**Kick-off: folding mini quadcopter with camera**

Our customer imports toys and sells them to retail chains under several brand names. They want a quadcopter that goes in a pocket, opens in seconds and sends live video to a phone. The chains return whole batches over a single recurring fault, so it must survive beginners and be hard to put together wrongly. We expect to build 300,000 a year.

What it must do:

- **Folded:** fit in 60 x 60 x 33 mm, propellers included.
- **Open:** at most 110 mm square over the turning blades.
- **Mass:** at most 35 g ready to fly.
- **Flight:** 6 minutes of hover on a charge. At half charge, full thrust is at least 1.4 times the weight.
- **Control:** flown from a 2.4 GHz handset or a phone, 50 m away in the open. It holds its height by itself.
- **Camera:** fixed, looking forward.
- **Lights:** all four corners visible from above, so that the pilot can tell which way it points.
- **Folding:** by hand, one arm at a time, with 0.5 to 2 N at the motor. Each arm stays where it is put, open or shut, for 1,000 folds.
- **Battery:** changed by hand without tools and charged outside the aircraft. The user never touches a bare cell, and a pack put in the wrong way round must not make contact.
- **Drops:** still flies after six falls from 1 m onto a wooden floor.

It must take the customer's existing clip-on propeller guards. These slide onto a T-rail on the outer side of each motor. The rail's head is 4.2 mm wide, 0.9 mm thick and 5.3 mm tall, on a 2.4 mm neck, with its outer face 4.9 mm from the rotor's axis. A latch 1.6 mm wide stands 0.6 mm off that face, its lower edge 1.6 mm above the rail's lower end.

It is used indoors and outdoors in still, dry air. Propellers will be replaced by the user.

## Design

**What six minutes and a pocket ask for**

I plan on 29 g, so each rotor carries 7.25 gf in hover. The cases that size things are hover for six minutes, full throttle, a stalled rotor after a crash, and a 1 m fall, which brings 0.029 × 9.81 × 1 = 0.28 J.

Size and hover time together explain the fold. In a rigid 60 mm square, four discs that just touch are 30 mm across. Ideal hover power goes with one over the diameter, so against 41 mm propellers it rises by 41/30 = 1.37. The 190 mAh cell lasts 7.1 minutes at 1.6 A, and would then last about 5.5, since the boards' 0.3 A stays the same. That is short of the target.

**Four arms, four sides**

If the front arms folded back and the rear arms forward, two motors would share each side. With hinges 33.4 mm apart and 15.5 mm arms, their axes would lie 2.4 mm apart, but each pod is 8 mm across. Shorter arms would part the pods, but a blade laid along the side would still run into its neighbour's hub.

So all four arms fold the same way round, like a pinwheel, with one pod on each side. The side arms swing 125°. Those at nose and tail stop at 120°, because at 125° the front pod would stand 1.1 mm into the lens bezel.

Open, the rotors are 55.3 mm apart and the blades span 96.3 mm. Folded blades cross near the corners, so the anticlockwise pair has blades 0.9 mm higher.

**Rotor and motor**

A 6 x 15 mm brushed coreless motor drives each propeller directly. Ideal power is 0.34 W a rotor. At an assumed efficiency of 0.57 that is 0.59 W, or 0.27 mN·m at 21,000 rpm, against 0.30 rated. Torque for the same thrust grows with diameter: a 50 mm propeller would need 0.33 mN·m and overload the motor. A smaller one wastes power. Hence 41 mm.

Full throttle is an estimated 28,000 rpm and 12.7 gf on a fresh cell, 11.3 gf at half charge. Torque is then about 0.27 × (28/21)² = 0.48 mN·m, above the continuous rating, so it is for bursts only. The motor's own bronze bushes carry the rotor.

The propellers are moulded in PA6, which takes knocks. The blades are 0.7 mm thick so that the mould fills; thinner ones would probably lose less to drag.

A propeller on a motor of the other hand would push down, so each hand has its own shaft: 1.0 mm for clockwise, 0.8 mm for anticlockwise. A clockwise propeller, bored 0.95 mm, hangs loose on the thin shaft. An anticlockwise one would have to stretch its 0.75 mm bore by a third to go on the thick shaft. The 0.8 mm shaft is standard in this motor; the 1.0 mm one has to be made to order.

**A hinge that clicks and lets wires through**

Each arm ends in a barrel with a 3.6 mm bore. It turns on two 3.5 mm stubs, one on each shell. A screw as pivot would fill the bore, and the motor leads would have to go round the barrel, paying in and out about 2.8 mm × 2.1 rad = 6 mm at each fold. With stubs, the leads rise on the axis and only twist. The motor plug is 3.0 x 1.2 mm in section and passes the bore.

A plastic leaf in the lower shell bears on a lobe of the barrel. With a mean section of 2.7 x 1.2 mm, 8 mm long, it gives about 5 N/mm. The lobe lifts it 0.45 mm, which is 2.3 N and about 20 MPa at the root. I estimate 11 to 20 mN·m to pass, or 0.7 to 1.3 N at the motor.

At either stop the leaf stays bent by 0.17 mm. That presses the arm on its stop with about 0.85 N × tan 35° × 3.3 mm = 2 mN·m, more than the 0.9 mN·m of a stalled motor. What moulding tolerance and creep leave of that bend has yet to be worked out. Thrust bends the hinge by only 0.125 N × 15.5 mm = 1.9 mN·m; falls are the real load.

**Battery under the belly**

Six minutes at 1.6 A takes 160 mAh. A 190 mAh pouch cell of 23 x 17 x 6.5 mm covers it at 5.2 g. It is rated for 5.7 A, and 11 A for 10 s. Full throttle draws 3.5 A. Four stalled motors and the boards draw 6.7 A, which the controller cuts after 0.2 s; the connector bears 9 A.

A welded ABS case encloses the cell and leaves 0.65 mm over it to swell. The pack slides in from the tail with the arms open, and a tooth clicks into a tongue of the bay's floor. The connector is 6.4 mm off the middle, so a pack turned over misses the pins.

**Boards, camera and aerials**

Two boards lie 3.95 mm apart. The flight board, 25.8 x 25.2 mm, carries controller, motion sensor, barometer, receiver and motor drivers. Foam keeps propeller wash off the barometer. The WiFi board plugs in below it. The receiver's 30 mm wire lies under the deck, away from the board.

The camera sits in a separate nose cover, pressed on a collar by a foam pad. Each motor has its own plug, rated 2 A against 1.6 A stalled. The power key also shuts the motor drivers without the firmware.

**Making 300,000 sets**

That is 1.2 million arms a year, so the plastic pieces are injection moulded: ABS for structure, PC for light windows. Walls are near 1 mm with 0.6° of draft on most deep faces. The shells part at the seam; the arm parts along its length, which forms its windows and side slots. One arm and one foot serve all four corners. Foams and film are die cut, and the parts on the circuit boards are machine placed. Motors, cell, camera, connectors, switch and screws are bought.

**Putting it together, and opening it again**

1. Lay the upper shell on its back; fit lenses, key and flight board.
2. Press a motor into each arm, thread its plug through the bore and snap on the foot.
3. Set the arms on their stubs and plug them in.
4. Add camera and WiFi board, then glue on nose and top disc.
5. Close the belly with four screws, slide in the pack and press on the propellers.

The four belly screws give access to arms and boards. Propellers pull off. The nose and lenses are glued and the pack is welded, so these are not for repair.

**Check against the brief**

- Folded size: about 53 x 52 x 29.4 mm against 60 x 60 x 33, so met with the blades turned along the sides. Nothing latches them there, and turned outward they reach 41 mm from the middle. This stays open: a blade clip must be added, or the buyer asked whether setting them by hand will do.
- Open size: met, 96.3 mm of 110.
- Mass: met on estimate, 29 g of 35.
- Hover: 6 minutes worked out; to be tested.
- Thrust: 11.3/7.25 = 1.56 at half charge; to be tested. Late in the charge the controller caps the throttle.
- Control range, height hold and live video to the phone: to be tested.
- Fixed forward camera: met.
- Corner lights: provided; brightness to be tested. The four lenses are alike, so the lamps must be yellow-green at the nose and red at the tail; the parts list doesn't name them yet. Both kinds need only about 2 V, and the lamps' rail gives 3.0 V.
- Folding force: 0.7 to 1.3 N estimated; to be tested.
- 1,000 folds: to be tested. The leads twist through up to 125° in about 5 mm, which is the doubtful point. If they break, they need finer strands or a longer run there.
- Enclosed cell: met by the welded case. Battery change: no tool needed, but whether hands manage the pull, about 10 N, is to be tested.
- Wrong-way pack: met in the aircraft. The socket itself is symmetric, so the charging lead must be keyed on the case: its plug needs a wall 4 mm long that passes the case's near side, 3.6 mm from the socket's axis. Turned over, the wall meets the case's front and keeps the 2.8 mm pins 1.2 mm away. That lead still has to be drawn.
- Drops: to be tested.
- Guards: the rail is met, with all sizes as given. Whether the guards clear 41 mm propellers has to be tried on the customer's sample.
- Volume: moulding suits it, but capacity isn't shown; cavities and cycle times for 1.2 million arms are still to be worked out.

One assembly risk remains. Both hands of motor have the same plug, and only lead colours and shafts tell them apart. The hover test must catch a swapped motor at the factory, so here the brief's wish for a set that is hard to put together wrongly is still missed. Before release, each hand of motor must fit only its own sockets. That takes a second connector that refuses the first, bears the 1.6 A of a stalled motor and has a plug that passes the 3.6 mm bore. A three-pole plug of the present kind is 4.2 mm wide and doesn't pass. The model doesn't have the second connector yet.

design.py (build123d, millimetres) builds the pieces and their assembly, and ends with product, the parts list, where each made piece names the folder of its shop programs. Its other words: bodies: what moves as one, the first standing still; joins: how the copies of a body hold; joints: a tree, each at 0 in the pose drawn; after: joints that move first; holds_by: the pair that keeps a setting, or hand, or load; stops: copies that meet at the end of a range; followers: pushed along until they touch; cables: drawn only; order: each copy with the way it comes from, and how far; show: about six seconds of the product at work; comes_out: pulls right out; limbs: a latch, tab or flap that bends as part of its piece; yearly: how many are made in a year; spec: the ratings, loads, sizes and flows of such a product; aside: pushed off its place meanwhile; drives: what moves each axis; tools: tool points with their payload; balances: it walks, flies, swims or balances. Part 1 of 2:

FILE: design.py
import math
from functools import cache

from build123d import *

# Folding mini quadcopter. The nose points to -x and the left side to -y; it stands folded on its four feet.

WALL = 1.0
DRAFT = 0.6
INSIDE_R = 0.25  # where walls meet floors
UP = (Align.CENTER, Align.CENTER, Align.MIN)

# Axes. Every arm opens clockwise onto its diagonal; those at nose and tail stop short, at the humps.
HINGE_XY, ARM_L = 16.7, 15.5
# corner: (bearing of the open arm, swing, bearing of the blades as folded, turns clockwise)
CORNERS = {"front right": (135, 120, 75, False), "front left": (225, 125, -11.5, True),
           "rear left": (315, 120, 86, False), "rear right": (45, 125, -11.5, True)}
HINGE_R = HINGE_XY * math.sqrt(2)

# Heights
BAY_Z, BELLY_Z, FLOOR_Z, SEAM_Z, CROWN_Z = 3.3, 11.8, 13.2, 20.1, 24.7
CROWN_R = 120
ROOF_Z, ROOF_R = 23.7, 100  # inside of the deck

# Body plan: half length, half width, ear centre, ear radius, blend at the ends, blend at the sides
BODY_X, BODY_Y, EAR_R = 14.3, 15.0, 4.8
SEAM_PLAN = (BODY_X, BODY_Y, HINGE_XY, EAR_R, 4.5, 6.0)
SKIRT_Z, SKIRT_X = 24.9, 13.1
SKIRT_PLAN = (SKIRT_X, 13.8, 17.0, 2.9, 6.0, 8.0)

# Deck: raised H panel (half of it: x, y, corner radius), switch hump with its key, light disc, ear lenses
PANEL = [(1.4, 5.6, 5.6), (-11.4, 5.6, 3.1), (-11.4, 11.9, 3.1), (11.8, 11.9, 2.6), (11.8, 7.5, 2.6), (4.7, 3.4, 5.8)]
PANEL_H, PANEL_FOOT, PANEL_HOLLOW = 0.75, 23.0, 22.0
KEY_X, HUMP_R, HUMP_END, HUMP_H = 11.1, 4.9, 16.2, 1.0
KEY_R, KEY_SLOT, KEY_END, KEY_MOUTH = 2.9, 0.5, 14.0, 50
KEY_SEAM = 0.12  # a tongue of 1.0 wall would overstrain, so a hairline at its end frees the key
MARK_R, MARK_W, MARK_H = 2.4, 0.3, 0.12
PIP_D, KEY_TRAVEL, KEY_GAP = 1.6, 0.25, 0.25  # the gap over its flange takes up the tolerances
DISC_X, DISC_D, DISC_Z, DISC_STEM = -4.5, 4.1, 24.5, 2.2
LENS_IN, LENS_OUT, LENS_T, LENS_SUNK = (-1.1, 1.7), (1.7, 2.5), 1.0, 0.45
PIPE_X, PIPE_L, PIPE_W, PIPE_Z = -2.25, 0.9, 1.0, 20.85  # light pipe under each ear lens
DISC_H, STEM_L = 1.2, 3.0
GRIP, SHAFT_GRIP, CRUSH = 0.02, 0.05, 0.1  # interference of contacts, propellers and crush ribs
GLUE, PLAY = 0.06, 0.12  # play of glued seats, and at each side of what slips in

# Nose and camera
NOSE_X, NOSE_Y, NOSE_Z, CHIN_R = -16.2, 7.2, 12.9, 4.5
TONGUE_Y, TONGUE_FLARE = 4.0, (-13.2, -9.9)
NOSE_KEY_Y, BOSS_Z = 5.3, 22.4  # the nose's keys; the top of its hollow and the foot of the disc's boss
CAMERA_Z, BARREL_D, BEZEL_D, BEZEL_H = 17.3, 6.0, 7.4, 0.25
CAMERA_W, CAMERA_FRONT, CAMERA_BACK, BARREL_PLAY = 8.0, -14.2, -11.6, 0.05
CAMERA_PAD_L, CAMERA_PAD_W, CAMERA_PAD_T, CAMERA_SQUEEZE = 6.0, 3.0, 1.0, 0.3

# Hinge: each shell has a stub in the arm's bore, and the motor's leads run up the axis between them
STUB_D, STUB_H, BORE_D, END_PLAY, SHOULDER_R, ROOT_R = 3.5, 1.6, 3.6, 0.05, 2.4, 2.8
WAY_W, WAY_IN_Z, WAY_OUT_Z, CLAMP_X = 1.4, 15.35, 20.35, (2.1, 3.4)
# Detent: a tapered leaf stands in a well behind the hinge, and a lobe on the arm passes it between the two stops
# The leaf is drawn straight, into the lobe by the preload, and presses the arm on either stop.
# The lobe is low and its flanks are shallow, so that their friction doesn't bend the leaf sideways.
FINGER_R, FINGER_T, FINGER_FACE, FINGER_ROOT_T, FINGER_ROOT_W, FLANK = 3.05, 1.0, 1.1, 1.3, 3.7, 35
CAM_R, CAM_Z, RAMP_Z, PRELOAD, WELL_Z, WELL_GAP = 3.5, 19.0, 17.8, 0.17, 11.0, 0.5

# Shell screws and their posts
POST_X, POST_Y, POST_D, POST_Z, PILOT_TOP = 9.8, 12.8, 2.8, 12.7, 22.3
PILOT_D, SCREW_D, SCREW_L, HEAD_D, HEAD_H = 1.1, 1.4, 5, 2.7, 1.1

# Arm and pod
ARM_W, ARM_Z0, ARM_Z1 = 5.0, 13.3, 19.9
POD_R, POD_Z0, POD_Z1, RIM_R, LIP_R = 4.0, 5.8, 24.2, 4.2, 2.3
WINDOW_Z, PILLAR_W, SLOT_W, SLOT_Z = 20.3, 2.6, 1.6, 6.8
LUG_W, LUG_NECK, LUG_Z0, LUG_Z1, LUG_H, LUG_T = 4.2, 2.4, 14.6, 19.9, 0.9, 0.9
BARB_Z, BARB_W, BARB_H = 16.2, 1.6, 0.6
FIN_W, FIN_X, TOE_R = 3.6, -5.2, 2.4
SEAT_Z, MOUTH_R, FLAT_R, CHANNEL_X, CHANNEL_W, CRUSH_RIB_R = 17.0, 3.08, 4.05, 4.6, 2.8, 0.4
LATCH_PLAY, MOTOR_PLAY = 0.15, 0.2

# Motor: the standard 615 coreless size, a 6 x 15 can. Each hand has its own shaft, which only its own propellers fit
MOTOR_D, MOTOR_L, SHAFT_L = 6.0, 15.0, 4.5
SHAFT_CW, SHAFT_CCW = 1.0, 0.8
MOTOR_TOP = POD_Z1 - WALL
MOTOR_Z = MOTOR_TOP - MOTOR_L

# Propeller: radius, chord seen from above, blade angle
BLADE = [(1.0, 2.5, 30), (2.5, 3.3, 30), (5, 4.6, 27), (8, 5.9, 22), (11, 6.8, 17.5), (14, 7.1, 14.5),
         (16.5, 6.6, 12.5), (18.3, 5.5, 11.5), (19.5, 4.0, 11), (20.2, 2.3, 10.5), (20.5, 0.7, 10.5)]
BLADE_T = 0.7  # the mould fills no nylon wall under 0.6, so the aerofoil is thickened
# Aerofoil: share of the chord from the leading edge, and share of the full thickness
FOIL = [(0.04, 0.6), (0.12, 0.9), (0.3, 1), (0.5, 1), (0.7, 0.93), (0.85, 0.74), (1, 0.35)]
BLADE_Z, CAMBER = 2.3, 0.05
HUB_D, HUB_H, CAP_D, PROP_H, PROP_Z = 3.6, 3.4, 2.8, 4.7, 23.8
STAGGER = 0.9  # the anticlockwise pair has a taller hub, so that folded blades pass over each other

# Battery bay and pack
BAY_FRONT, BAY_Y, LEDGE_Z = -15.0, 11.2, 12.8
BAY_IN_Y, BAY_FLOOR, LINTEL_Z = 10.15, BAY_Z + WALL, 13.65
ROOF_X0, ROOF_X1, ROOF_T = -8.5, 12.9, 0.3
CATCH_ROOT, CATCH_END, CATCH_W, CATCH_EDGE, WINDOW_L = 3.0, 14.4, 10.0, 13.0, 2.7
TOOTH_W, TOOTH_H, TOOTH_FLAT, TOOTH_IN, TOOTH_OUT = 4.0, 0.85, 0.3, 30, 50
VENT_W, VENT_PITCH, VENT_X, VENT_Y, VENT_L, VENT_Z, VENT_H = 1.1, 2.2, 5.5, 12.5, 2.3, 17.2, 3.6
GRIP_X, GRIP_TOP, GRIP_PITCH, GRIP_RIB_W, GRIP_RIB_H, RIDGE_W, RIDGE_H = 10.2, 9.55, 1.6, 0.9, (0.5, 0.7, 0.9), 5.6, 1.0
PACK_FRONT, PACK_END, PACK_Y, PACK_Z0, PACK_Z1, CASE_WALL = -11.5, 14.5, 9.95, 4.35, 13.55, 1.05
DIRECTOR_H, DIRECTOR_W, LID_LUG_H = 0.3, 0.4, 0.5
# The case leaves the cell 0.75 in length, 0.85 in width and 0.65 over it, a tenth of its thickness, to swell
CELL_L, CELL_W, CELL_T, TERRACE_L, TERRACE_H, CELL_TAPE = 23.0, 17.0, 6.5, 4.2, 2.85, 0.05
POLE_Y, POLE_Z, POLE_PITCH, POLE_D, POLE_END = -6.4, 9.75, 2.0, 1.0, -8.7
SOCKET_L, SOCKET_W, SOCKET_H, FLANGE_X, FLANGE_T, FLANGE_H = 4.3, 4.4, 3.0, 1.15, 0.5, 0.6
HEADER_Z, HEADER_W, WING_X, WING_W, SLOT_TOP = 7.0, 3.2, -12.6, 4.6, FLOOR_Z

# Boards
BOARD_T = 0.8
FLIGHT_Z = SEAM_Z - BOARD_T
FLIGHT_X, FLIGHT_Y, FLIGHT_CUT = 12.9, 12.6, 2.3
REST_X, REST_Y, REST_D = 7.2, 10.8, 2.8
BOARD_SCREW_L, BOARD_HOLE_D, POLE_HOLE_D = 4, 1.5, 1.2
LEG_L, LEG_TOP, LEG_TONGUE, LEG_Y = 8.0, 23.2, 3.0, 12.85
QUARTERS = [(1, 1), (-1, 1), (-1, -1), (1, -1)]
BOARD_HOLES = [(i * REST_X, k * REST_Y) for i, k in QUARTERS]
POSTS = [(i * POST_X, k * POST_Y) for i, k in QUARTERS]
TAPE_T, TAPE_L, TAPE_W, TAPE_Y, PAD_R, SQUEEZE = 2.0, 7.0, 2.2, 12.45, 0.5, 0.65
WIFI_Z = FLOOR_Z + TAPE_T - SQUEEZE
WIFI_TOP = WIFI_Z + BOARD_T
WIFI_X0, WIFI_X1, WIFI_Y, WIFI_TAB_X, WIFI_TAB_Y = -8.5, 12.6, 9.8, 6.4, 13.75
# The camera's 24-way tail and its TE 2-1734839-4 socket
TAIL_T, TAIL_W, TAIL_BEND, TAIL_END_T, TAIL_END_W, TAIL_END_L, TAIL_IN = 0.15, 6.0, 0.7, 0.3, 12.5, 3.4, 2.9
ZIF_X, ZIF_L, ZIF_W, ZIF_H, ZIF_SLOT_Z = -8.0, 4.4, 17.5, 2.0, 0.95
SWITCH_H, PLUNGER_H = 1.4, 0.5
BARO_AT, FOAM_W, FOAM_T, FRAME_T, FRAME_WINDOW = (7.0, 6.6), 5.0, 2.0, 1.0, (3.0, 2.6)
# JST ACH sockets under the flight board: the front left one, turned to the other corners
MOTOR_SOCKET_AT, ACH_PITCH, ACH_L, ACH_W, ACH_H = (-3.6, -7.0), 1.2, 4.3, 4.2, 1.4
# The camera board plugs into the flight board by a 2 x 2 header of 1.27 pitch
LINK_AT, LINK_PITCH, LINK_PIN, LINK_PIN_L, LINK_PLUG_H, LINK_SOCKET_H = (0.8, 0.0), 1.27, 0.4, 2.0, 1.5, 2.2
BATTERY_PADS = [(-11.6, POLE_Y + way * POLE_PITCH / 2) for way in (1, -1)]
RADIO_PAD, RADIO_WIRE_Z = (4.2, 11.3), 23.3
LEAD_D, LEAD_BEND = 0.5, 1.5


def polar(r, angle):
    return r * math.cos(math.radians(angle)), r * math.sin(math.radians(angle))


def lean(height):
    return height * math.tan(math.radians(DRAFT))


def level(z):
    return Plane.XY.offset(z)


def both_sides(half):
    return half + [(x, -y, *r) for x, y, *r in reversed(half)]


def rounded(corners):
    """A face through corners (x, y) or (x, y, radius)."""
    if sum(a[0] * b[1] - a[1] * b[0] for a, b in zip(corners, corners[1:] + corners[:1])) < 0:
        corners = corners[::-1]
    points, runs = [Vector(*c[:2]) for c in corners], []
    for k, corner in enumerate(corners):
        p, r = points[k], (*corner, 0)[2]
        a, b = (points[k - 1] - p).normalized(), (points[(k + 1) % len(points)] - p).normalized()
        half = math.acos(a.dot(b)) / 2
        runs.append((p + a * (r / math.tan(half)), p + (a + b).normalized() * (r / math.sin(half) - r), p + b * (r / math.tan(half))))
    with BuildSketch() as sketch:
        with BuildLine():
            for run, following in zip(runs, runs[1:] + runs[:1]):
                if (run[0] - run[2]).length > 1e-6:
                    ThreePointArc(*run)
                if (run[2] - following[0]).length > 1e-6:
                    Line(run[2], following[0])
        make_face()
    return sketch.face()


def plan(sizes, inset=0.0):
    """The body's outline: a waist and four round ears, joined by hollow blends."""
    x, y, c, r, r_end, r_side = (v + way * inset for v, way in zip(sizes, (-1, -1, 0, -1, 1, 1)))
    ear = Vector(c, c)
    end = Vector(x + r_end, c - math.sqrt((r + r_end) ** 2 - (x + r_end - c) ** 2))
    side = Vector(c - math.sqrt((r + r_side) ** 2 - (y + r_side - c) ** 2), y + r_side)
    with BuildSketch() as sketch:
        with BuildLine():
            first = RadiusArc((x, end.Y), ear + (end - ear).normalized() * r, r_end)
            tip = ThreePointArc(first @ 1, ear + Vector(*polar(r, 45)), ear + (side - ear).normalized() * r)
            RadiusArc(tip @ 1, (side.X, y), r_side)
            mirror(about=Plane.YZ)
            Line((side.X, y), (-side.X, y))
            mirror(about=Plane.XZ)
            Line((x, end.Y), (x, -end.Y))
            Line((-x, end.Y), (-x, -end.Y))
        make_face()
    return sketch.face()


def crown(lift=0.0, x=0.0, top=CROWN_Z, radius=CROWN_R):
    """The ball of which the deck is a cap, grown by lift."""
    return Solid.make_sphere(radius + lift, Plane((x, 0, top - radius), x_dir=(0, 0, -1), z_dir=(0, 1, 0)))


def crown_z(r):
    return CROWN_Z - CROWN_R + math.sqrt(CROWN_R**2 - r**2)


def hinge_place(corner, swing=0.0):
    bearing = CORNERS[corner][0]
    return Location((*polar(HINGE_R, bearing), 0), (0, 0, bearing + swing))


HINGES = [hinge_place(c) for c in CORNERS]


def skirted(inset, ball):
    """The upper body: the leaning skirt under a crown."""
    with BuildPart() as p:
        loft([level(SEAM_Z) * plan(SEAM_PLAN, inset), level(SKIRT_Z) * plan(SKIRT_PLAN, 1.1 * inset)], ruled=True)
        add(ball, mode=Mode.INTERSECT)
    return p.part


def panel_plan(inset=0.0):
    outline = rounded(both_sides(PANEL))
    return Face(outline.outer_wire().offset_2d(-inset)) if inset else outline


def hump_plan(inset=0.0):
    r = HUMP_R - inset
    return rounded(both_sides([(KEY_X - r, r, r), (HUMP_END - inset, r, 1.9 - inset)]))


def raised(outline, z, taper, ball, edge=0.0):
    """A drafted pad that rises from z to a crown."""
    with BuildPart() as p:
        extrude(level(z) * outline, CROWN_Z + 1.5 - z, taper=taper)
        add(ball, mode=Mode.INTERSECT)
        if edge:
            fillet(p.faces().filter_by(GeomType.SPHERE)[0].edges(), edge)
    return p.part


def lens_plan(grow=0.0):
    (x0, r0), (x1, r1) = LENS_IN, LENS_OUT
    side = 90 + math.degrees(math.asin((r1 - r0) / (x1 - x0)))
    a, b = Vector(x0, 0) + Vector(*polar(r0 + grow, side)), Vector(x1, 0) + Vector(*polar(r1 + grow, side))
    with BuildSketch() as sketch:
        with BuildLine():
            ThreePointArc((b.X, -b.Y), (x1 + r1 + grow, 0), b)
            Line(b, a)
            ThreePointArc(a, (x0 - r0 - grow, 0), (a.X, -a.Y))
            Line((a.X, -a.Y), (b.X, -b.Y))
        make_face()
    return sketch.face()


def above_recess(outline):
    """All that lies over the floor of a lens's recess, about the hinge's axis."""
    with BuildPart() as p:
        extrude(level(SEAM_Z) * outline, CROWN_Z - SEAM_Z)
        add(crown(-LENS_SUNK, -HINGE_R), mode=Mode.SUBTRACT)
    return p.part


def lens_recess():
    """It runs out at the ear's tip."""
    with BuildSketch() as sketch:
        add(lens_plan(0.12))
        with Locations((EAR_R - 0.5, 0)):
            Rectangle(3, 1.7 * LENS_OUT[1])
    return above_recess(sketch.face())


def key_plans():
    """The power key's outline, and the horseshoe slot round it, which is open toward the tail."""
    r = KEY_R + KEY_SLOT / 2
    x, y = polar(r, KEY_MOUTH)
    with BuildLine() as middle:
        ring = ThreePointArc((KEY_X + x, -y), (KEY_X - r, 0), (KEY_X + x, y))
        left = TangentArc(ring @ 1, (KEY_END, y - 0.35), tangent=ring % 1)
        right = TangentArc(ring @ 0, (KEY_END, 0.35 - y), tangent=-(ring % 0))
    with BuildSketch() as slot:
        make_face(middle.wire().offset_2d(KEY_SLOT / 2).edges())
    with BuildSketch() as key:
        make_face([*middle.edges(), Edge.make_line(left @ 1, right @ 1)])
    return key.face(), slot.face()


def key_opening():
    with BuildSketch() as sketch:
        add(list(key_plans()))
    return sketch.face()


def power_mark():
    with BuildPart() as p:
        with BuildSketch(level(CROWN_Z - 1)):
            with Locations((KEY_X, 0)):
                Circle(MARK_R)
                Circle(MARK_R - MARK_W, mode=Mode.SUBTRACT)
                Polygon((0, 0), (3, -3), (3, 3), align=None, mode=Mode.SUBTRACT)
            with Locations((KEY_X + MARK_R / 2 + 0.1, 0)):
                SlotOverall(MARK_R + MARK_W, MARK_W)
        extrude(amount=3)
        add(crown(HUMP_H + MARK_H), mode=Mode.INTERSECT)
        add(crown(HUMP_H - 0.3), mode=Mode.SUBTRACT)
    return p.part


def upper_stub():
    """The hinge's upper pivot with its thrust shoulder."""
    r, tip, shoulder = STUB_D / 2, ARM_Z1 - STUB_H, ARM_Z1 + END_PLAY
    with BuildPart() as p:
        with BuildSketch(Plane.XZ):
            Polygon((0, tip), (r - 0.3, tip), (r, tip + 0.3), (r, shoulder), (SHOULDER_R, shoulder),
                    (SHOULDER_R + 0.2, CROWN_Z), (0, CROWN_Z), align=None)
        revolve(axis=Axis.Z)
        add(crown(-LENS_SUNK - 0.2, -HINGE_R), mode=Mode.INTERSECT)
    return p.part


def lead_way():
    """A slot in the upper pivot, from its axis to the body's side, into which the leads are laid."""
    tip = ARM_Z1 - STUB_H
    return Solid.extrude(level(tip) * box_plan(-SHOULDER_R - 0.4, WAY_W / 2, WAY_W / 2, 0, WAY_W / 2), (0, 0, WAY_OUT_Z + 0.45 - tip))


def posts():
    """Four rests for the flight board, each tied to a screw post that runs down to the lower shell, and so to the wall."""
    with BuildPart() as p:
        with BuildSketch(level(SEAM_Z)):
            with Locations(*BOARD_HOLES):
                Circle(REST_D / 2)
        extrude(amount=CROWN_Z - SEAM_Z, taper=-DRAFT)
        for i, k in QUARTERS:
            with BuildSketch(level(SEAM_Z)):
                add(rounded([(i * x, k * y) for x, y in ((REST_X + 0.4, REST_Y - 0.5), (POST_X + 0.9, POST_Y), (POST_X + 0.5, BODY_Y),
                                                         (REST_X + 0.9, BODY_Y), (REST_X - 0.3, REST_Y + 0.5))]))
            extrude(amount=CROWN_Z - SEAM_Z, taper=-DRAFT)
        add(skirted(WALL / 2, crown(-0.15)), mode=Mode.INTERSECT)
        with Locations(*[(x, y, POST_Z) for x, y in POSTS]):
            Cone(POST_D / 2, POST_D / 2 + lean(PILOT_TOP + 0.9 - POST_Z), PILOT_TOP + 0.9 - POST_Z, align=UP)
        chamfer([e for e in p.edges().filter_by(GeomType.CIRCLE) if e.center().Z < FLOOR_Z], 0.2)
    return p.part


def pilot(depth):
    """The hole for a tapping screw, with its lead-in."""
    with BuildPart() as p:
        Cone(PILOT_D / 2 + 0.03, PILOT_D / 2 + 0.03 - lean(depth), depth, align=UP)
        Cone(PILOT_D / 2 + 0.2, PILOT_D / 2 - 0.1, 0.5, align=UP)
    return p.part


def leg():
    """It lines up the side walls and holds the camera board down; its tongue enters a notch of that board."""
    y, half = BODY_Y - WALL - PLAY, LEG_TONGUE / 2
    foot = y - lean(SEAM_Z - WIFI_Z)
    with BuildPart() as p:
        with BuildSketch(Plane.YZ):
            Polygon((LEG_Y + 0.2, WIFI_Z), (foot - 0.3, WIFI_Z), (foot, WIFI_Z + 0.5), (y, SEAM_Z), (y + 0.34, SEAM_Z),
                    (y - 0.41, LEG_TOP), (LEG_Y - lean(LEG_TOP - WIFI_Z), LEG_TOP), (LEG_Y, WIFI_Z + 0.3), align=None)
        extrude(amount=LEG_L / 2, both=True)
        with BuildSketch(Plane.XZ):
            Polygon((half - 0.3, WIFI_Z), (LEG_L, WIFI_Z), (LEG_L, WIFI_TOP), (half, WIFI_TOP), (half, WIFI_Z + 0.3), align=None)
            mirror(about=Plane.YZ)
        extrude(amount=BODY_Y, both=True, mode=Mode.SUBTRACT)
    return p.part


PIP_Z = SEAM_Z + SWITCH_H + PLUNGER_H
FLANGE_LIFT = HUMP_H - WALL - KEY_GAP


@cache
def make_power_key():
    """It stands on the switch, whose dome returns it; its flange is trapped and keyed in the hump."""
    key, slot = key_plans()
    with BuildPart() as p:
        with BuildSketch(level(PIP_Z)):
            add(key)
            add(slot, mode=Mode.SUBTRACT)
            with Locations((KEY_END, 0)):
                Rectangle(2 * KEY_SEAM, 2 * KEY_R, mode=Mode.SUBTRACT)
        extrude(amount=5)
        add(crown(HUMP_H), mode=Mode.INTERSECT)
        add(raised(hump_plan(WALL + 0.25), PIP_Z, DRAFT, crown(FLANGE_LIFT)))
        add(crown(FLANGE_LIFT - WALL), mode=Mode.SUBTRACT)
        add(raised(Pos(KEY_X, 0) * Face(Wire.make_circle(KEY_R - WALL - 0.1)), PIP_Z, 1, crown(HUMP_H - WALL)), mode=Mode.SUBTRACT)
        with Locations((KEY_X, 0, PIP_Z)):
            Cone(PIP_D / 2 - 0.1, PIP_D / 2, crown_z(KEY_X) + 0.4 - PIP_Z, align=UP)
        add(power_mark())
    return p.part


@cache
def make_upper_shell():
    with BuildPart() as p:
        add(skirted(0, crown()))
        fillet(p.faces().filter_by(GeomType.SPHERE)[0].edges(), 0.3)
        add(raised(panel_plan(), PANEL_FOOT, 8, crown(PANEL_H), 0.25))
        add(raised(hump_plan(), SEAM_Z, 1, crown(HUMP_H), 0.8))
        # Hollowed to an even wall
        add(skirted(WALL, crown(top=ROOF_Z, radius=ROOF_R)), mode=Mode.SUBTRACT)
        add(raised(panel_plan(1.2), PANEL_HOLLOW, 1, crown(PANEL_H - WALL)), mode=Mode.SUBTRACT)
        add(raised(hump_plan(WALL), SEAM_Z, 1, crown(HUMP_H - WALL)), mode=Mode.SUBTRACT)
        extrude(level(PIP_Z) * key_opening(), 5, dir=(0, 0, 1), mode=Mode.SUBTRACT)
        # Hinge pivots, and recesses for the lenses with windows for their light pipes
        with Locations(*HINGES):
            add(upper_stub())
            add(lens_recess(), mode=Mode.SUBTRACT)
            add(lead_way(), mode=Mode.SUBTRACT)
            with Locations((PIPE_X, 0, SEAM_Z)):
                Box(PIPE_L + 0.1, PIPE_W + 0.1, CROWN_Z - SEAM_Z, align=UP, mode=Mode.SUBTRACT)
        add(posts())
        with Locations(*[(x, y, SEAM_Z) for x, y in BOARD_HOLES]):
            add(pilot(BOARD_SCREW_L - BOARD_T + 0.5), mode=Mode.SUBTRACT)
        with Locations(*[(x, y, POST_Z) for x, y in POSTS]):
            add(pilot(PILOT_TOP - POST_Z), mode=Mode.SUBTRACT)
        with PolarLocations(0, 2):
            add(leg())
        # Seat of the light disc, and the notch for the camera and the nose's keys
        with Locations((DISC_X, 0, DISC_Z)):
            Cylinder(DISC_D / 2 + 0.15, 1, align=UP, mode=Mode.SUBTRACT)
        with Locations((DISC_X, 0, BOSS_Z)):
            Cylinder(DISC_STEM / 2 + WALL, 1.5, align=UP)
            Cylinder(DISC_STEM / 2, 3, align=UP, mode=Mode.SUBTRACT)
        with Locations((-BODY_X, 0, CAMERA_Z)):
            Box(4, 2 * NOSE_KEY_Y, CAMERA_W + 2 * PLAY, mode=Mode.SUBTRACT)
    return p.part


def sunk(outline, top, bottom, radius=0.0):
    """A drafted body that narrows from its outline at top down to bottom, where its edges may be rounded."""
    body = Solid.extrude_taper(level(top) * outline, (0, 0, top - bottom), DRAFT).mirror(level(top))
    return body.fillet(radius, body.faces().sort_by(Axis.Z)[0].edges()) if radius else body


def arm_gap(swing):
    """The wedge that an arm sweeps; its two faces are the stops."""
    def wedge(z):
        w = ARM_W / 2 + lean(z - ARM_Z0)
        open_side, shut_side = Vector(9, -w), Vector(9, w).rotate(Axis.Z, swing)
        heel = polar(w / math.sin(math.radians(swing / 2)), 180 + swing / 2)
        return level(z) * rounded([heel, tuple(open_side)[:2], polar(12, swing / 2), tuple(shut_side)[:2]])
    return Solid.make_loft([wedge(z).outer_wire() for z in (FLOOR_Z, SEAM_Z + 1)], ruled=True)


def box_plan(x0, x1, y, r0, r1):
    return rounded(both_sides([(x0, y, r0), (x1, y, r1)]))


LEAST_SWING = min(swing for _, swing, *_ in CORNERS.values())
FLANK_RUN = (CAM_R - FINGER_R) / math.tan(math.radians(FLANK))


def turn(corner, angle):
    return tuple(Vector(*corner).rotate(Axis.Z, angle))[:2]


def finger_plan(face, thickness, spread=0.0, inward=0.0):
    """The leaf's section, with its face and two flanks toward the hinge. The flank that holds the folded arm is turned on by spread."""
    w = face / 2 + FLANK_RUN
    side = [(inward - FINGER_R, face / 2), (inward - CAM_R, w), (-FINGER_R - thickness, w)]
    return rounded(side + [turn((x, -y), spread) for x, y in reversed(side)])


def detent_finger(swing):
    """It flares at the root, tapers to bend evenly, and has a lead-in at the tip."""
    root, spread, neck = FINGER_ROOT_W - 2 * FLANK_RUN, swing - LEAST_SWING, RAMP_Z + 0.4
    draft = lean(neck - WELL_Z)
    sections = {WELL_Z + rise: finger_plan(root + flare, FINGER_ROOT_T + flare, 0, draft + flare) for rise, flare in ((0, 0.2), (0.12, 0.07), (0.4, 0))}
    sections |= {neck: finger_plan(FINGER_FACE, FINGER_T, spread), ARM_Z1 - 0.3: finger_plan(FINGER_FACE, FINGER_T, spread),
                 ARM_Z1: finger_plan(FINGER_FACE - 0.1, FINGER_T, spread, -0.15)}
    return Solid.make_loft([(level(z) * section).outer_wire() for z, section in sections.items()], ruled=True)


def well_plan(grow=0.0):
    gap = WELL_GAP + grow
    return box_plan(-FINGER_R - FINGER_ROOT_T - gap - 0.1, gap + 0.1 - FINGER_R, FINGER_ROOT_W / 2 + gap, 0.4 + grow, 0.4 + grow)


def lower_stub():
    """The hinge's lower pivot on its thrust collar, cored from above."""
    r, top, collar = STUB_D / 2, ARM_Z0 + STUB_H, ARM_Z0 - END_PLAY
    with BuildPart() as p:
        with BuildSketch(Plane.XZ):
            Polygon((r - WALL, FLOOR_Z), (SHOULDER_R, FLOOR_Z), (SHOULDER_R - END_PLAY, collar), (r, collar), (r, top - 0.3), (r - 0.3, top), (r - WALL, top), align=None)
        revolve(axis=Axis.Z)
    return p.part


BAY_TOP = FLOOR_Z + 2 * INSIDE_R
BAY_IN_X = BODY_X - WALL - lean(SEAM_Z - BAY_TOP)


def bay_mouth(x0, x1):
    w = BAY_IN_Y + lean(LINTEL_Z - BAY_FLOOR)
    with BuildPart() as p:
        with BuildSketch(Plane.YZ.offset(x0)):
            Polygon((-BAY_IN_Y, BAY_FLOOR), (BAY_IN_Y, BAY_FLOOR), (w, LINTEL_Z), (-w, LINTEL_Z), align=None)
        extrude(amount=x1 - x0)
    return p.part


def rear_vents(x0, x1):
    with BuildPart() as p:
        with BuildSketch(Plane.YZ.offset(x0)):
            with Locations((0, VENT_Z)):
                with GridLocations(VENT_PITCH, 1, 3, 1):
                    SlotOverall(VENT_H, VENT_W, rotation=90)
        extrude(amount=x1 - x0)
    return p.part


def grip_notches():
    """The bay's sides are cut back at the mouth, and bare the pack's ribbed flanks."""
    x, top = GRIP_X - 1.2, GRIP_TOP + 0.25
    with BuildPart() as p:
        with BuildSketch(Plane.XZ.offset(BAY_IN_Y - 0.55)):
            add(rounded([(x - lean(top - BAY_Z), BAY_Z), (HUMP_END, BAY_Z), (HUMP_END, top), (x, top, 0.8)]))
        extrude(amount=2)
        mirror(about=Plane.XZ)
    return p.part


@cache
def make_lower_shell():
    with BuildPart() as p:
        add(sunk(plan(SEAM_PLAN), SEAM_Z, BELLY_Z))
        fillet(p.faces().sort_by(Axis.Z)[0].edges(), 0.8)
        add(sunk(box_plan(BAY_FRONT, BODY_X - 0.15, BAY_Y, 0.9, 0), LEDGE_Z, BAY_Z))
        fillet(p.faces().sort_by(Axis.Z)[0].edges(), 0.4)
        add(sunk(hump_plan(), SEAM_Z, LINTEL_Z))
        with Locations(*HINGES):  # under the detents' wells
            add(sunk(well_plan(0.9), POST_Z, WELL_Z - 0.9, 0.5))
        # Hollow, battery bay with the rails for its roof, and its mouth
        add(sunk(plan(SEAM_PLAN, WALL), SEAM_Z, FLOOR_Z, INSIDE_R), mode=Mode.SUBTRACT)
        add(sunk(hump_plan(WALL), SEAM_Z, LINTEL_Z + WALL), mode=Mode.SUBTRACT)
        extrude(level(FLOOR_Z) * box_plan(ROOF_X0, ROOF_X1, BAY_Y, 0, 0), LINTEL_Z - FLOOR_Z)
        add(sunk(box_plan(-BAY_IN_X, BAY_IN_X, BAY_IN_Y + lean(BAY_TOP - BAY_FLOOR), 0, 0), BAY_TOP, BAY_FLOOR, INSIDE_R), mode=Mode.SUBTRACT)
        add(bay_mouth(BAY_IN_X - 1, HUMP_END + 2), mode=Mode.SUBTRACT)
        add(grip_notches(), mode=Mode.SUBTRACT)
        # Battery catch: a tongue of the floor with a window for the pack's tooth
        with BuildSketch(level(BAY_Z)):
            with Locations(*[((CATCH_ROOT + HUMP_END) / 2, way * (CATCH_W + WALL) / 2) for way in (1, -1)]):
                SlotOverall(HUMP_END - CATCH_ROOT, WALL)
            add(box_plan(CATCH_EDGE, HUMP_END, CATCH_W / 2, 0, 0))
        extrude(amount=WALL, mode=Mode.SUBTRACT)
        extrude(level(BAY_Z) * box_plan(CATCH_EDGE, CATCH_END, CATCH_W / 2, 0, 1), WALL)
        extrude(level(BAY_Z) * box_plan(CATCH_EDGE - WINDOW_L, CATCH_EDGE, TOOTH_W / 2 + 0.4, 0.3, 0.3), WALL, mode=Mode.SUBTRACT)
        # Vents beside the bay and in the tail, to the room between the boards
        with BuildSketch(level(BELLY_Z)):
            with GridLocations(2 * VENT_X, 2 * VENT_Y, 2, 2):
                with GridLocations(VENT_PITCH, 1, 2, 1):
                    SlotOverall(VENT_L, VENT_W, rotation=90)
        extrude(amount=BAY_TOP - BELLY_Z, mode=Mode.SUBTRACT)
        add(rear_vents(BODY_X, HUMP_END + 1), mode=Mode.SUBTRACT)
        # T-slot with a funnel, which takes the pack's push and pull off the battery plug; and the pack's stop
        with BuildSketch(level(BAY_FLOOR)):
            edge = POLE_Y + WING_W / 2 + 1.5
            add(rounded([(-BODY_X, -BAY_IN_Y - 0.4), (PACK_FRONT, -BAY_IN_Y - 0.4), (PACK_FRONT, edge), (-BODY_X, edge)]))
            with Locations(((PACK_FRONT - BODY_X) / 2, -POLE_Y)):
                Rectangle(BODY_X + PACK_FRONT, 1.3)
        extrude(amount=SLOT_TOP - BAY_FLOOR, taper=DRAFT)
        mouth = lean(SLOT_TOP - BAY_FLOOR) + PLAY / 2
        add(sunk(header_plan(mouth), SLOT_TOP, BAY_FLOOR), mode=Mode.SUBTRACT)
        loft([level(SLOT_TOP - 0.6) * header_plan(mouth), level(SLOT_TOP) * header_plan(mouth, 0.3)], mode=Mode.SUBTRACT)
        # Notch for the camera
        with BuildSketch(Plane.YZ.offset(-BODY_X - 1)):
            w, z = CAMERA_W / 2 + PLAY, CAMERA_Z - CAMERA_W / 2 - 0.05
            Polygon((-w, z), (w, z), (w + lean(8), z + 8), (-w - lean(8), z + 8), align=None)
        extrude(amount=3, mode=Mode.SUBTRACT)
        # Hinges: the gap that each arm sweeps, its detent and its lower pivot
        for corner, (_, swing, *_) in CORNERS.items():
            with Locations(hinge_place(corner)):
                add(arm_gap(swing), mode=Mode.SUBTRACT)
                add(sunk(well_plan(), BAY_TOP, WELL_Z), mode=Mode.SUBTRACT)
                add(detent_finger(swing))
                add(lower_stub())
        # Sockets for the posts, and holes for their screws
        with Locations(*[(x, y, POST_Z) for x, y in POSTS]):
            Cone(POST_D / 2 + 0.03, POST_D / 2 + 0.13, FLOOR_Z + INSIDE_R - POST_Z, align=UP, mode=Mode.SUBTRACT)
            Cylinder(SCREW_D / 2 + 0.1, 2 * (POST_Z - BELLY_Z), mode=Mode.SUBTRACT)
    return p.part


def header_plan(grow=0.0, funnel=0.0):
    """The battery plug seen from above: a body with two wings that slide down the T-slot."""
    back, wing, front = -BODY_X + WALL + 0.24 - grow, WING_X + grow + funnel, PACK_FRONT - 0.1 + 4 * max(grow, 0)
    wide, narrow = WING_W / 2 + grow + funnel, HEADER_W / 2 + grow + funnel
    return Pos(0, POLE_Y) * rounded(both_sides([(back, wide), (wing, wide), (wing, narrow), (front, narrow)]))


@cache
def make_bay_roof():
    """Self-adhesive film that keeps the pack off the camera board."""
    with BuildPart() as p:
        with BuildSketch():
            RectangleRounded(ROOF_X1 - ROOF_X0, 2 * BAY_Y, PAD_R)
        extrude(amount=ROOF_T)
    return p.part


def nose_front(inset=0.0, top=CROWN_Z + 2):
    """The nose seen from ahead, drawn on the YZ plane."""
    y, z = NOSE_Y - inset, NOSE_Z + inset
    return rounded([(-y, z, CHIN_R - inset), (y, z, CHIN_R - inset), (y, top, inset), (-y, top, inset)])


def behind_nose(reach=NOSE_Y + 1):
    """The shells, as the nose lies against them."""
    with BuildPart() as p:
        with BuildSketch(Plane.XZ):
            x = -BODY_X - 0.03
            Polygon((x, BELLY_Z), (reach, BELLY_Z), (reach, SKIRT_Z), (-SKIRT_X - 0.03, SKIRT_Z), (x, SEAM_Z), align=None)
        extrude(amount=reach, both=True)
        add(crown(), mode=Mode.INTERSECT)
    return p.part


@cache
def make_nose():
    flare0, flare1 = TONGUE_FLARE
    with BuildPart() as p:
        extrude(Plane.YZ.offset(NOSE_X) * nose_front(), -NOSE_X + 1, dir=(1, 0, 0))
        add(crown(WALL), mode=Mode.INTERSECT)
        top = p.faces().filter_by(GeomType.SPHERE)[0]
        fillet([e for e in top.edges() if abs(e.center().Y) > NOSE_Y - 0.1], 1.5)
        fillet(p.faces().sort_by(Axis.X)[0].edges(), 1.3)
        outline = both_sides([(NOSE_X - 1, NOSE_Y + 0.5), (flare0 - 0.5, NOSE_Y + 0.5), (flare1, TONGUE_Y, 1.2), (DISC_X + TONGUE_Y, TONGUE_Y, TONGUE_Y)])
        extrude(level(BELLY_Z) * rounded(outline), CROWN_Z, mode=Mode.INTERSECT)
        add(behind_nose(), mode=Mode.SUBTRACT)
        extrude(Plane.YZ.offset(NOSE_X + WALL + 0.1) * nose_front(1.1, BOSS_Z - 0.1), 3, dir=(1, 0, 0), mode=Mode.SUBTRACT)
        # Collar against which the camera's holder stops
        with Locations(Location((NOSE_X + WALL, 0, CAMERA_Z), (0, 90, 0))):
            Cylinder(CAMERA_W / 2, CAMERA_FRONT - NOSE_X - WALL, align=UP)
        # Bezel and bore for the lens barrel
        with Locations(Location((NOSE_X, 0, CAMERA_Z), (0, -90, 0))):
            Cone(BEZEL_D / 2, BEZEL_D / 2 - BEZEL_H, BEZEL_H, align=UP)
            Cylinder(BEZEL_D / 2, WALL / 2, align=(Align.CENTER, Align.CENTER, Align.MAX))
            Cylinder(BARREL_D / 2 + BARREL_PLAY, 5, mode=Mode.SUBTRACT)
        with Locations(Location((CAMERA_FRONT, 0, CAMERA_Z), (0, -90, 0))):
            Cone(BARREL_D / 2 + 0.3, BARREL_D / 2, 0.3, align=UP, mode=Mode.SUBTRACT)
        with Locations((DISC_X, 0, CROWN_Z)):
            Cylinder(DISC_D / 2 + 0.2, 4, mode=Mode.SUBTRACT)
        # Two keys enter the upper shell's notch beside the camera, and bar the nose from lifting
        with BuildSketch(level(SEAM_Z + PLAY)):
            inner, outer, tip = CAMERA_W / 2 + PLAY, NOSE_KEY_Y - PLAY / 2, WALL - BODY_X
            Polygon((NOSE_X + WALL, inner), (tip, inner), (tip, outer - 0.25), (tip - 0.4, outer), (NOSE_X + WALL, outer), align=None)
            mirror(about=Plane.XZ)
        extrude(amount=CAMERA_Z + CAMERA_W / 2 - SEAM_Z - PLAY / 2)
    return p.part


@cache
def make_light_disc():
    r, stem = DISC_D / 2, (DISC_STEM - GLUE) / 2
    with BuildPart() as p:
        with BuildSketch(Plane.XZ):
            add(rounded([(0, -STEM_L), (stem - 0.3, -STEM_L), (stem, 0.4 - STEM_L), (stem, 0), (r, 0), (r, DISC_H, 0.2), (0, DISC_H)]))
        revolve(axis=Axis.Z)
    return p.part


@cache
def make_ear_lens():
    with BuildPart() as p:
        add(above_recess(lens_plan()))
        add(crown(LENS_T - LENS_SUNK, -HINGE_R), mode=Mode.INTERSECT)
        fillet(p.faces().filter_by(GeomType.SPHERE).sort_by(Axis.Z)[-1].edges(), 0.45)
        # Light pipe, which also locates it: its 45 degree facet turns the corner LED's light upward
        with BuildSketch(Plane.XZ):
            x0, x1, top = PIPE_X - PIPE_L / 2, PIPE_X + PIPE_L / 2, crown_z(HINGE_R + PIPE_X) - LENS_SUNK + 0.2
            Polygon((x0, PIPE_Z), (x1, PIPE_Z + PIPE_L), (x1, top), (x0, top), align=None)
        extrude(amount=PIPE_W / 2, both=True)
    return p.part


def lobe_flank():
    """The line of the flank that holds the arm open: the leaf's own, moved out by the preload."""
    foot = Vector(-FINGER_R - PRELOAD, FINGER_FACE / 2)
    return [tuple(foot + Vector(*polar(run, 90 + FLANK)))[:2] for run in (-0.8, 1.5)]


def lobe():
    """At either stop one of its flanks holds the leaf bent; its underside ramps the leaf aside as the shells close."""
    flank = lobe_flank()
    with BuildPart() as p:
        with BuildSketch(level(RAMP_Z)) as outline:
            add(rounded([(0, 0), *flank, polar(3 * CAM_R, 180 - LEAST_SWING / 2), *[turn((x, -y), -LEAST_SWING) for x, y in reversed(flank)]]))
            Circle(CAM_R, mode=Mode.INTERSECT)
            fillet([v for v in outline.vertices() if math.hypot(v.X, v.Y) > FINGER_R], 0.2)
        extrude(amount=ARM_Z1 - RAMP_Z)
        with BuildSketch(Plane.XZ):
            Polygon((ROOT_R, RAMP_Z), (2 * CAM_R - ROOT_R, RAMP_Z), (2 * CAM_R - ROOT_R, 2 * CAM_Z - RAMP_Z), align=None)
        revolve(axis=Axis.Z, mode=Mode.SUBTRACT)
    return p.part


def pod():
    """The motor's tube about its own axis, with four lips that take the motor's thrust and four windows under its rim."""
    with BuildPart() as p:
        with BuildSketch(Plane.XZ):
            add(rounded([(0, POD_Z0), (POD_R, POD_Z0, 0.3), (POD_R, MOTOR_TOP), (RIM_R, MOTOR_TOP), (RIM_R, POD_Z1, 0.55), (0, POD_Z1)]))
        revolve(axis=Axis.Z)
        with BuildSketch(level(MOTOR_TOP)):
            Rectangle(3 * POD_R, PILLAR_W)
            Rectangle(PILLAR_W, 3 * POD_R)
            Circle(POD_R, mode=Mode.SUBTRACT)
            Circle(LIP_R)
        extrude(amount=WALL, mode=Mode.SUBTRACT)
        with BuildSketch(level(MOTOR_TOP)):
            Circle(MOTOR_D / 2 - 0.2)
            Rectangle(3 * POD_R, PILLAR_W, mode=Mode.SUBTRACT)
            Rectangle(PILLAR_W, 3 * POD_R, mode=Mode.SUBTRACT)
        extrude(amount=WALL, mode=Mode.SUBTRACT)
        with BuildSketch(level(WINDOW_Z)):
            with GridLocations(PILLAR_W + POD_R, PILLAR_W + POD_R, 2, 2):
                Rectangle(POD_R, POD_R)
        extrude(amount=MOTOR_TOP - WINDOW_Z, mode=Mode.SUBTRACT)
        # T-rail for a clip-on guard, with its barb; a flat for the foot
        with BuildSketch(level(LUG_Z0)):
            add(box_plan(POD_R - 1, POD_R + LUG_H, LUG_NECK / 2, 0, 0))
            add(box_plan(POD_R + LUG_H - LUG_T, POD_R + LUG_H, LUG_W / 2, 0, 0.4))
        extrude(amount=LUG_Z1 - LUG_Z0)
        with BuildSketch(Plane.XZ):
            x, z = POD_R + LUG_H, BARB_Z
            Polygon((x - 0.1, z), (x + BARB_H, z), (x + BARB_H, z + 0.9), (x - 0.1, z + 2.6), align=None)
        extrude(amount=BARB_W / 2, both=True)
        with BuildSketch(Plane.XZ):
            Polygon((-FLAT_R, POD_Z0), (0, POD_Z0), (0, ARM_Z0), (-FLAT_R - lean(ARM_Z0 - POD_Z0), ARM_Z0), align=None)
        extrude(amount=FIN_W / 2, both=True)
    return p.part


def pod_bore():
    """The motor's seat under the lips; the outer slot and the way for the leads run out at the bottom."""
    seat, w = MOTOR_D / 2 + 0.03, SLOT_W / 2
    with BuildPart() as p:
        with BuildSketch(Plane.XZ):
            Polygon((0, POD_Z0), (MOUTH_R + 0.2, POD_Z0), (MOUTH_R, POD_Z0 + 0.3), (seat, SEAT_Z), (seat, MOTOR_TOP), (0, MOTOR_TOP), align=None)
        revolve(axis=Axis.Z)
        # Four crush ribs grip the can
        with Locations((0, 0, SEAT_Z)):
            with PolarLocations((MOTOR_D - CRUSH) / 2 + CRUSH_RIB_R, 4):
                Cone(CRUSH_RIB_R - 0.15, CRUSH_RIB_R, 1, align=UP, mode=Mode.SUBTRACT)
                with Locations((0, 0, 1)):
                    Cylinder(CRUSH_RIB_R, MOTOR_TOP - SEAT_Z, align=UP, mode=Mode.SUBTRACT)
        for way, top in ((1, ARM_Z0), (-1, ARM_Z0 + 3.4)):
            with BuildSketch(Plane.YZ):
                Polygon((-w - lean(top - POD_Z0), POD_Z0), (w + lean(top - POD_Z0), POD_Z0), (w, top), (-w, top), align=None)
            extrude(amount=way * (POD_R + 0.5))
    return p.part


def arm_channel():
    """Open below. It narrows to a slot into the hinge's bore, under whose low roof the foot's tongue clamps the leads."""
    end, top, w = ARM_L - FLAT_R - lean(ARM_Z0 - POD_Z0), ARM_Z1 - 1.2, WAY_W / 2
    with BuildPart() as p:
        with BuildSketch(level(ARM_Z0)):
            add(rounded(both_sides([(CLAMP_X[1], w), (CHANNEL_X, w), (CHANNEL_X, CHANNEL_W / 2), (end, CHANNEL_W / 2)])))
        extrude(amount=top - ARM_Z0, taper=DRAFT)
        with BuildSketch(Plane.XZ):
            roof = WAY_IN_Z + LEAD_D / 2
            add(rounded([(0, ARM_Z0), (CHANNEL_X, ARM_Z0), (CHANNEL_X, roof), (CLAMP_X[0], roof, 0.5), (0, roof + 1.5)]))
        extrude(amount=w, both=True)
    return p.part


@cache
def make_arm():
    bore = BORE_D / 2
    with BuildPart() as p:
        with BuildSketch(Plane.YZ):
            add(rounded([(-ARM_W / 2, ARM_Z0), (ARM_W / 2, ARM_Z0), (ARM_W / 2, ARM_Z1, 0.3), (-ARM_W / 2, ARM_Z1, 0.3)]))
        extrude(amount=ARM_L)
        # Room for the detent leaf beside the folded arm
        with BuildSketch(level(ARM_Z0)):
            y = WAY_W / 2 + 0.95
            add(rounded([(0, y), (CHANNEL_X - 1.2, y, 1), (CHANNEL_X - 0.3, ARM_W / 2 + 0.2), (0, ARM_W)]))
        extrude(amount=ARM_Z1 - ARM_Z0, mode=Mode.SUBTRACT)
        # Root: barrel, detent lobe and bore
        with Locations((0, 0, ARM_Z0)):
            Cylinder(ROOT_R, ARM_Z1 - ARM_Z0, align=UP)
        add(lobe())
        with BuildSketch(Plane.XZ):
            Polygon((0, ARM_Z0), (bore + 0.1, ARM_Z0), (bore, ARM_Z0 + 0.3), (bore, ARM_Z1 - 0.3), (bore + 0.1, ARM_Z1), (0, ARM_Z1), align=None)
        revolve(axis=Axis.Z, mode=Mode.SUBTRACT)
        with Locations((ARM_L, 0)):
            add(pod())
            add(pod_bore(), mode=Mode.SUBTRACT)
        with Locations((ARM_L, 0, SLOT_Z)):
            Box(SLOT_W, 3 * POD_R, ARM_Z0 - SLOT_Z, align=UP, mode=Mode.SUBTRACT)
        add(arm_channel(), mode=Mode.SUBTRACT)
    return p.part


COVER_END = CLAMP_X[0] - ARM_L


def foot_pocket():
    """The hollow of the fin, in which the leads turn upward."""
    def ring(z, x1, grow):
        return level(z) * box_plan(-FLAT_R - grow, x1, SLOT_W / 2 + grow, 0, 0)
    toe = 2.0
    with BuildPart() as p:
        loft([ring(toe, -1.3, -lean(POD_Z0 - toe)), ring(POD_Z0, 1.9, 0)], ruled=True)
        loft([ring(POD_Z0, 1.9, 0), ring(MOTOR_Z, 1.9, lean(MOTOR_Z - POD_Z0))], ruled=True)
    return p.part

@cache
def make_foot():
    """Fin-shaped foot, about the motor's axis. It backs the motor, and covers the leads up the pod and under the arm."""
    plug, back = MOTOR_D / 2 + 0.03, -FLAT_R - lean(ARM_Z0 - POD_Z0)
    top, barb = MOTOR_Z - MOTOR_PLAY, SLOT_Z + LATCH_PLAY
    with BuildPart() as p:
        with BuildSketch(Plane.XZ):
            add(rounded([(FIN_X, 0, TOE_R), (-1.3, 0, TOE_R), (POD_R - 0.4, POD_Z0 - 0.3), (POD_R - 0.4, POD_Z0), (-FLAT_R, POD_Z0),
                         (back, ARM_Z0), (FIN_X - 0.1, ARM_Z0)]))
        extrude(amount=FIN_W / 2, both=True)
        with BuildSketch(level(ARM_Z0)):
            add(box_plan(CHANNEL_X + PLAY - ARM_L, back - 0.02, CHANNEL_W / 2 - 0.05, 0, 0))
        extrude(amount=WALL)
        # Tongue, wedged in the arm's slot, that clamps the leads where they enter the hinge
        with BuildSketch(Plane.XZ):
            jaw, end = WAY_IN_Z - LEAD_D / 2, CHANNEL_X + 1 - ARM_L
            add(rounded([(COVER_END, ARM_Z0), (end, ARM_Z0), (end, ARM_Z0 + WALL), (CLAMP_X[1] - ARM_L, jaw), (COVER_END, jaw, 0.3)]))
        extrude(amount=WAY_W / 2, both=True)
        # Plug with two barbs that snap into the pod's side slots, and a key in its outer slot
        with BuildSketch(Plane.XZ):
            Polygon((0, POD_Z0), (plug, POD_Z0), (plug, top - 0.3), (plug - 0.3, top), (plug - WALL, top),
                    (plug - WALL, SLOT_Z), (0, SLOT_Z), align=None)
        revolve(axis=Axis.Z)
        with BuildSketch(Plane.YZ):
            Polygon((plug - 0.3, barb), (plug + 0.42, barb), (plug + 0.42, barb + 0.15), (plug - 0.3, top - 0.1), align=None)
            mirror(about=Plane.YZ)
        extrude(amount=SLOT_W / 2 - 0.1, both=True)
        with BuildSketch(level(POD_Z0)):
            add(box_plan(plug - 0.5, POD_R - 0.4, SLOT_W / 2, 0, 0))
        extrude(amount=SLOT_Z - POD_Z0)
        add(foot_pocket(), mode=Mode.SUBTRACT)
    return p.part


def blade_section(r, chord, angle):
    """A cambered aerofoil, nearly flat below, that tapers to a thin trailing edge; the round leading edge is at +y."""
    slope = math.tan(math.radians(angle))
    half = BLADE_T / 2 / math.cos(math.radians(angle)) * min(1, chord / 2) ** 0.5

    def skin(s, t):
        y = (0.5 - s) * chord
        return r, y, BLADE_Z + y * slope + 4 * s * (1 - s) * CAMBER * chord + t * half

    around = [(s, -t) for s, t in reversed(FOIL)] + [(0, 0)] + FOIL
    steps = [math.copysign(math.sqrt(s), t) for s, t in around]
    outline = Edge.make_spline([skin(*at) for at in around], parameters=steps)
    return Wire([outline, Edge.make_line(outline @ 1, outline @ 0)])


def propeller(lift, shaft):
    """The anticlockwise hand, with its blades raised by lift, bored to grip the shaft."""
    blade = Solid.make_loft([blade_section(*row) for row in BLADE])
    bore, depth, hub, top = (shaft - SHAFT_GRIP) / 2, MOTOR_TOP + SHAFT_L - PROP_Z, HUB_H + lift, PROP_H + lift
    with BuildPart() as p:
        with BuildSketch(Plane.XZ):
            add(rounded([(0, 0), (HUB_D / 2 - lean(hub), 0, 0.2), (HUB_D / 2, hub, 0.3), (CAP_D / 2, hub + 0.2), (CAP_D / 2, top, 0.75),
                         (0.55, top), (0.45, top - 0.12), (0, top - 0.12)]))
        revolve(axis=Axis.Z)
        with Locations((0, 0, lift)):
            with PolarLocations(0, 2):
                add(blade)
        with BuildSketch(Plane.XZ):
            Polygon((0, 0), (bore + 0.3, 0), (bore, 0.3), (bore, depth), (0, depth), align=None)
        revolve(axis=Axis.Z, mode=Mode.SUBTRACT)
    return p.part


@cache
def make_propeller_ccw():
    return propeller(STAGGER, SHAFT_CCW)


@cache
def make_propeller_cw():
    with BuildPart() as p:
        add(mirror(propeller(0, SHAFT_CW), Plane.XZ, mode=Mode.PRIVATE))
    return p.part


def motor_can(shaft):
    """Steel can with its end cap, and the magnet on a tube that holds two bronze bushes."""
    r, bush, top = MOTOR_D / 2, shaft / 2 + 0.02, MOTOR_L
    with BuildPart() as p:
        with BuildSketch(Plane.XZ):
            add(rounded([(0, 0), (r, 0, 0.15), (r, top, 0.3), (1.1, top), (1.1, top + 0.3), (bush, top + 0.3), (bush, top - 1.4),
                         (0.75, top - 1.4), (0.75, 5.4), (bush, 5.4), (bush, 4.0), (1.9, 4.0), (1.9, top - 1.6), (1.1, top - 1.6),
                         (1.1, top - 0.4), (r - 0.4, top - 0.4), (r - 0.4, 2.4), (0.85, 2.4), (0.85, 0.8), (0, 0.8)]))
        revolve(axis=Axis.Z)
    return p.part


@cache
def make_motor_can_cw():
    return motor_can(SHAFT_CW)


@cache
def make_motor_can_ccw():
    return motor_can(SHAFT_CCW)


def motor_rotor(shaft):
    """Shaft, commutator and self-supporting cup winding."""
    r, top = shaft / 2, MOTOR_L + SHAFT_L
    with BuildPart() as p:
        with BuildSketch(Plane.XZ):
            Polygon((0, 0.85), (r, 0.85), (r, 1.2), (0.8, 1.2), (0.8, 2.9), (2.45, 2.9), (2.45, MOTOR_L - 1), (2.05, MOTOR_L - 1),
                    (2.05, 3.6), (0.8, 3.6), (0.8, 3.95), (r, 3.95), (r, top - 0.15), (r - 0.15, top), (0, top), align=None)
        revolve(axis=Axis.Z)
    return p.part


@cache
def make_motor_rotor_cw():
    return motor_rotor(SHAFT_CW)


@cache
def make_motor_rotor_ccw():
    return motor_rotor(SHAFT_CCW)


def pack_plan(inset=0.0):
    """The pack seen from above, with the tab that stands out under the switch hump."""
    y, tab = PACK_Y + lean(PACK_Z1 - PACK_Z0) - inset, HUMP_R - 0.5 - inset
    return rounded(both_sides([(PACK_FRONT + inset, y, 1.4 - inset), (PACK_END - inset, y, 1.4 - inset),
                               (PACK_END - inset, tab), (HUMP_END - inset, tab, 1.4 - inset)]))


LID_Z = PACK_Z1 - WALL


def grip_ribs():
    """Three ribs a side, each taller than the one before, so that a pinch pulls and doesn't slide."""
    with BuildPart() as p:
        for k, height in enumerate(GRIP_RIB_H):
            x, inner, outer = GRIP_X + k * GRIP_PITCH, PACK_Y - CASE_WALL / 2, PACK_Y + height
            x0, x1 = x - GRIP_RIB_W / 2, x + GRIP_RIB_W / 2
            add(sunk(rounded([(x0, inner), (x1, inner), (x1, outer, 0.3), (x0, outer, 0.15)]), GRIP_TOP, PACK_Z0 + 0.6))
        mirror(about=Plane.XZ)
    return p.part


@cache
def make_battery_case():
    with BuildPart() as p:
        add(sunk(pack_plan(), LID_Z, PACK_Z0))
        fillet(p.faces().sort_by(Axis.Z)[0].edges(), 0.4)
        # Ribbed flanks, and a ridge under the tab for a nail
        add(grip_ribs())
        add(sunk(box_plan(HUMP_END - 1.1, HUMP_END - 0.1, RIDGE_W / 2, 0.2, 0.2), PACK_Z0 + 0.6, PACK_Z0 - RIDGE_H))
        add(sunk(pack_plan(CASE_WALL), LID_Z, PACK_Z0 + WALL, INSIDE_R), mode=Mode.SUBTRACT)
        with Locations((PACK_FRONT, POLE_Y, POLE_Z - SOCKET_H / 2)):
            Box(3, SOCKET_W + 2 * PLAY, 5, align=UP, mode=Mode.SUBTRACT)
        # Tooth for the bay's catch: a gentle ramp going in, and a steep one that lies on the window's edge
        with BuildSketch(Plane.XZ):
            way_in, way_out = (1 / math.tan(math.radians(angle)) for angle in (TOOTH_IN, TOOTH_OUT))
            heel, tip = CATCH_EDGE + (PACK_Z0 - BAY_FLOOR) * way_out, PACK_Z0 - TOOTH_H
            crest = heel - TOOTH_H * way_out
            Polygon((crest - TOOTH_FLAT - TOOTH_H * way_in, PACK_Z0), (crest - TOOTH_FLAT, tip), (crest, tip), (heel, PACK_Z0), align=None)
        extrude(amount=TOOTH_W / 2, both=True)
    return p.part


def energy_director():
    """A sharp ridge along the middle of the rim, which melts into the case as the lid is welded down."""
    middle = CASE_WALL / 2
    with BuildPart() as p:
        for way, mode in ((-1, Mode.ADD), (1, Mode.SUBTRACT)):
            loft([level(LID_Z) * pack_plan(middle + way * DIRECTOR_W / 2), level(LID_Z - DIRECTOR_H) * pack_plan(middle + way * 0.02)], mode=mode)
    return p.part


@cache
def make_battery_lid():
    """Nothing hangs from it over the pouch."""
    inner, lip = PACK_Y + lean(PACK_Z1 - PACK_Z0) - CASE_WALL - PLAY / 2, PACK_FRONT + SOCKET_L + 0.05
    with BuildPart() as p:
        extrude(level(LID_Z) * pack_plan(), WALL)
        chamfer(p.faces().sort_by(Axis.Z)[-1].edges(), 0.3)
        add(energy_director())
        # Three lugs locate it: two over the cell's terrace and one in the tab
        with BuildSketch(level(LID_Z)):
            add(box_plan(PACK_FRONT + CASE_WALL + PLAY / 2, lip, inner, 0.4, 0))
            add(box_plan(PACK_FRONT, lip, inner - CASE_WALL, 0, 0), mode=Mode.SUBTRACT)
            add(box_plan(HUMP_END - 2 * CASE_WALL, HUMP_END - CASE_WALL - PLAY / 2, HUMP_R - 0.5 - CASE_WALL - PLAY / 2, 0, 0.4))
        extrude(amount=-LID_LUG_H)
        # A tongue in the case's notch takes the pull of the socket's upper flange, and a lip behind the socket its push
        with BuildSketch(Plane.XZ.offset(-POLE_Y)):
            top, flange = POLE_Z + SOCKET_H / 2 + 0.05, PACK_FRONT + FLANGE_X - 0.05
            Polygon((PACK_FRONT, LID_Z), (PACK_FRONT + 0.05, top), (flange, top), (flange, LID_Z), align=None)
            Polygon((lip - 0.5, LID_Z), (lip - 0.5, top), (lip, top), (lip, POLE_Z - 0.5), (lip + 0.9, POLE_Z - 0.5), (lip + 0.95, LID_Z), align=None)
        extrude(amount=SOCKET_W / 2, both=True)
    return p.part


CELL_AT = (PACK_END - CASE_WALL - 0.2 - CELL_L, 0, PACK_Z0 + WALL + CELL_TAPE)


@cache
def make_cell():
    """Pouch cell, with its protection board folded onto the terrace."""
    with BuildPart() as p:
        with BuildSketch(Plane.YZ.offset(TERRACE_L)):
            with Locations((0, CELL_T / 2)):
                RectangleRounded(CELL_W, CELL_T, 1.2)
        extrude(amount=CELL_L - TERRACE_L)
        with Locations((TERRACE_L / 2, 0, 0.6)):
            Box(TERRACE_L, CELL_W - 1, TERRACE_H - 0.6, align=UP)
    return p.part


@cache
def make_battery_socket():
    """Two poles at 2.0 pitch; the mouth is at x = 0, its funnels catch pins that come 0.3 off, and its flanges stand behind the pack's wall."""
    with BuildPart() as p:
        with Locations((SOCKET_L / 2, 0)):
            Box(SOCKET_L, SOCKET_W, SOCKET_H)
        with Locations((FLANGE_X + FLANGE_T / 2, 0)):
            Box(FLANGE_T, SOCKET_W, SOCKET_H + 2 * FLANGE_H)
        with BuildSketch(Plane.YZ):
            with GridLocations(POLE_PITCH, 1, 2, 1):
                Circle(POLE_D / 2 + 0.03)
        extrude(amount=SOCKET_L - 0.4, mode=Mode.SUBTRACT)
        with Locations(Plane.YZ):
            with GridLocations(POLE_PITCH, 1, 2, 1):
                Cone(0.85, POLE_D / 2, 0.6, align=UP, mode=Mode.SUBTRACT)
    return p.part
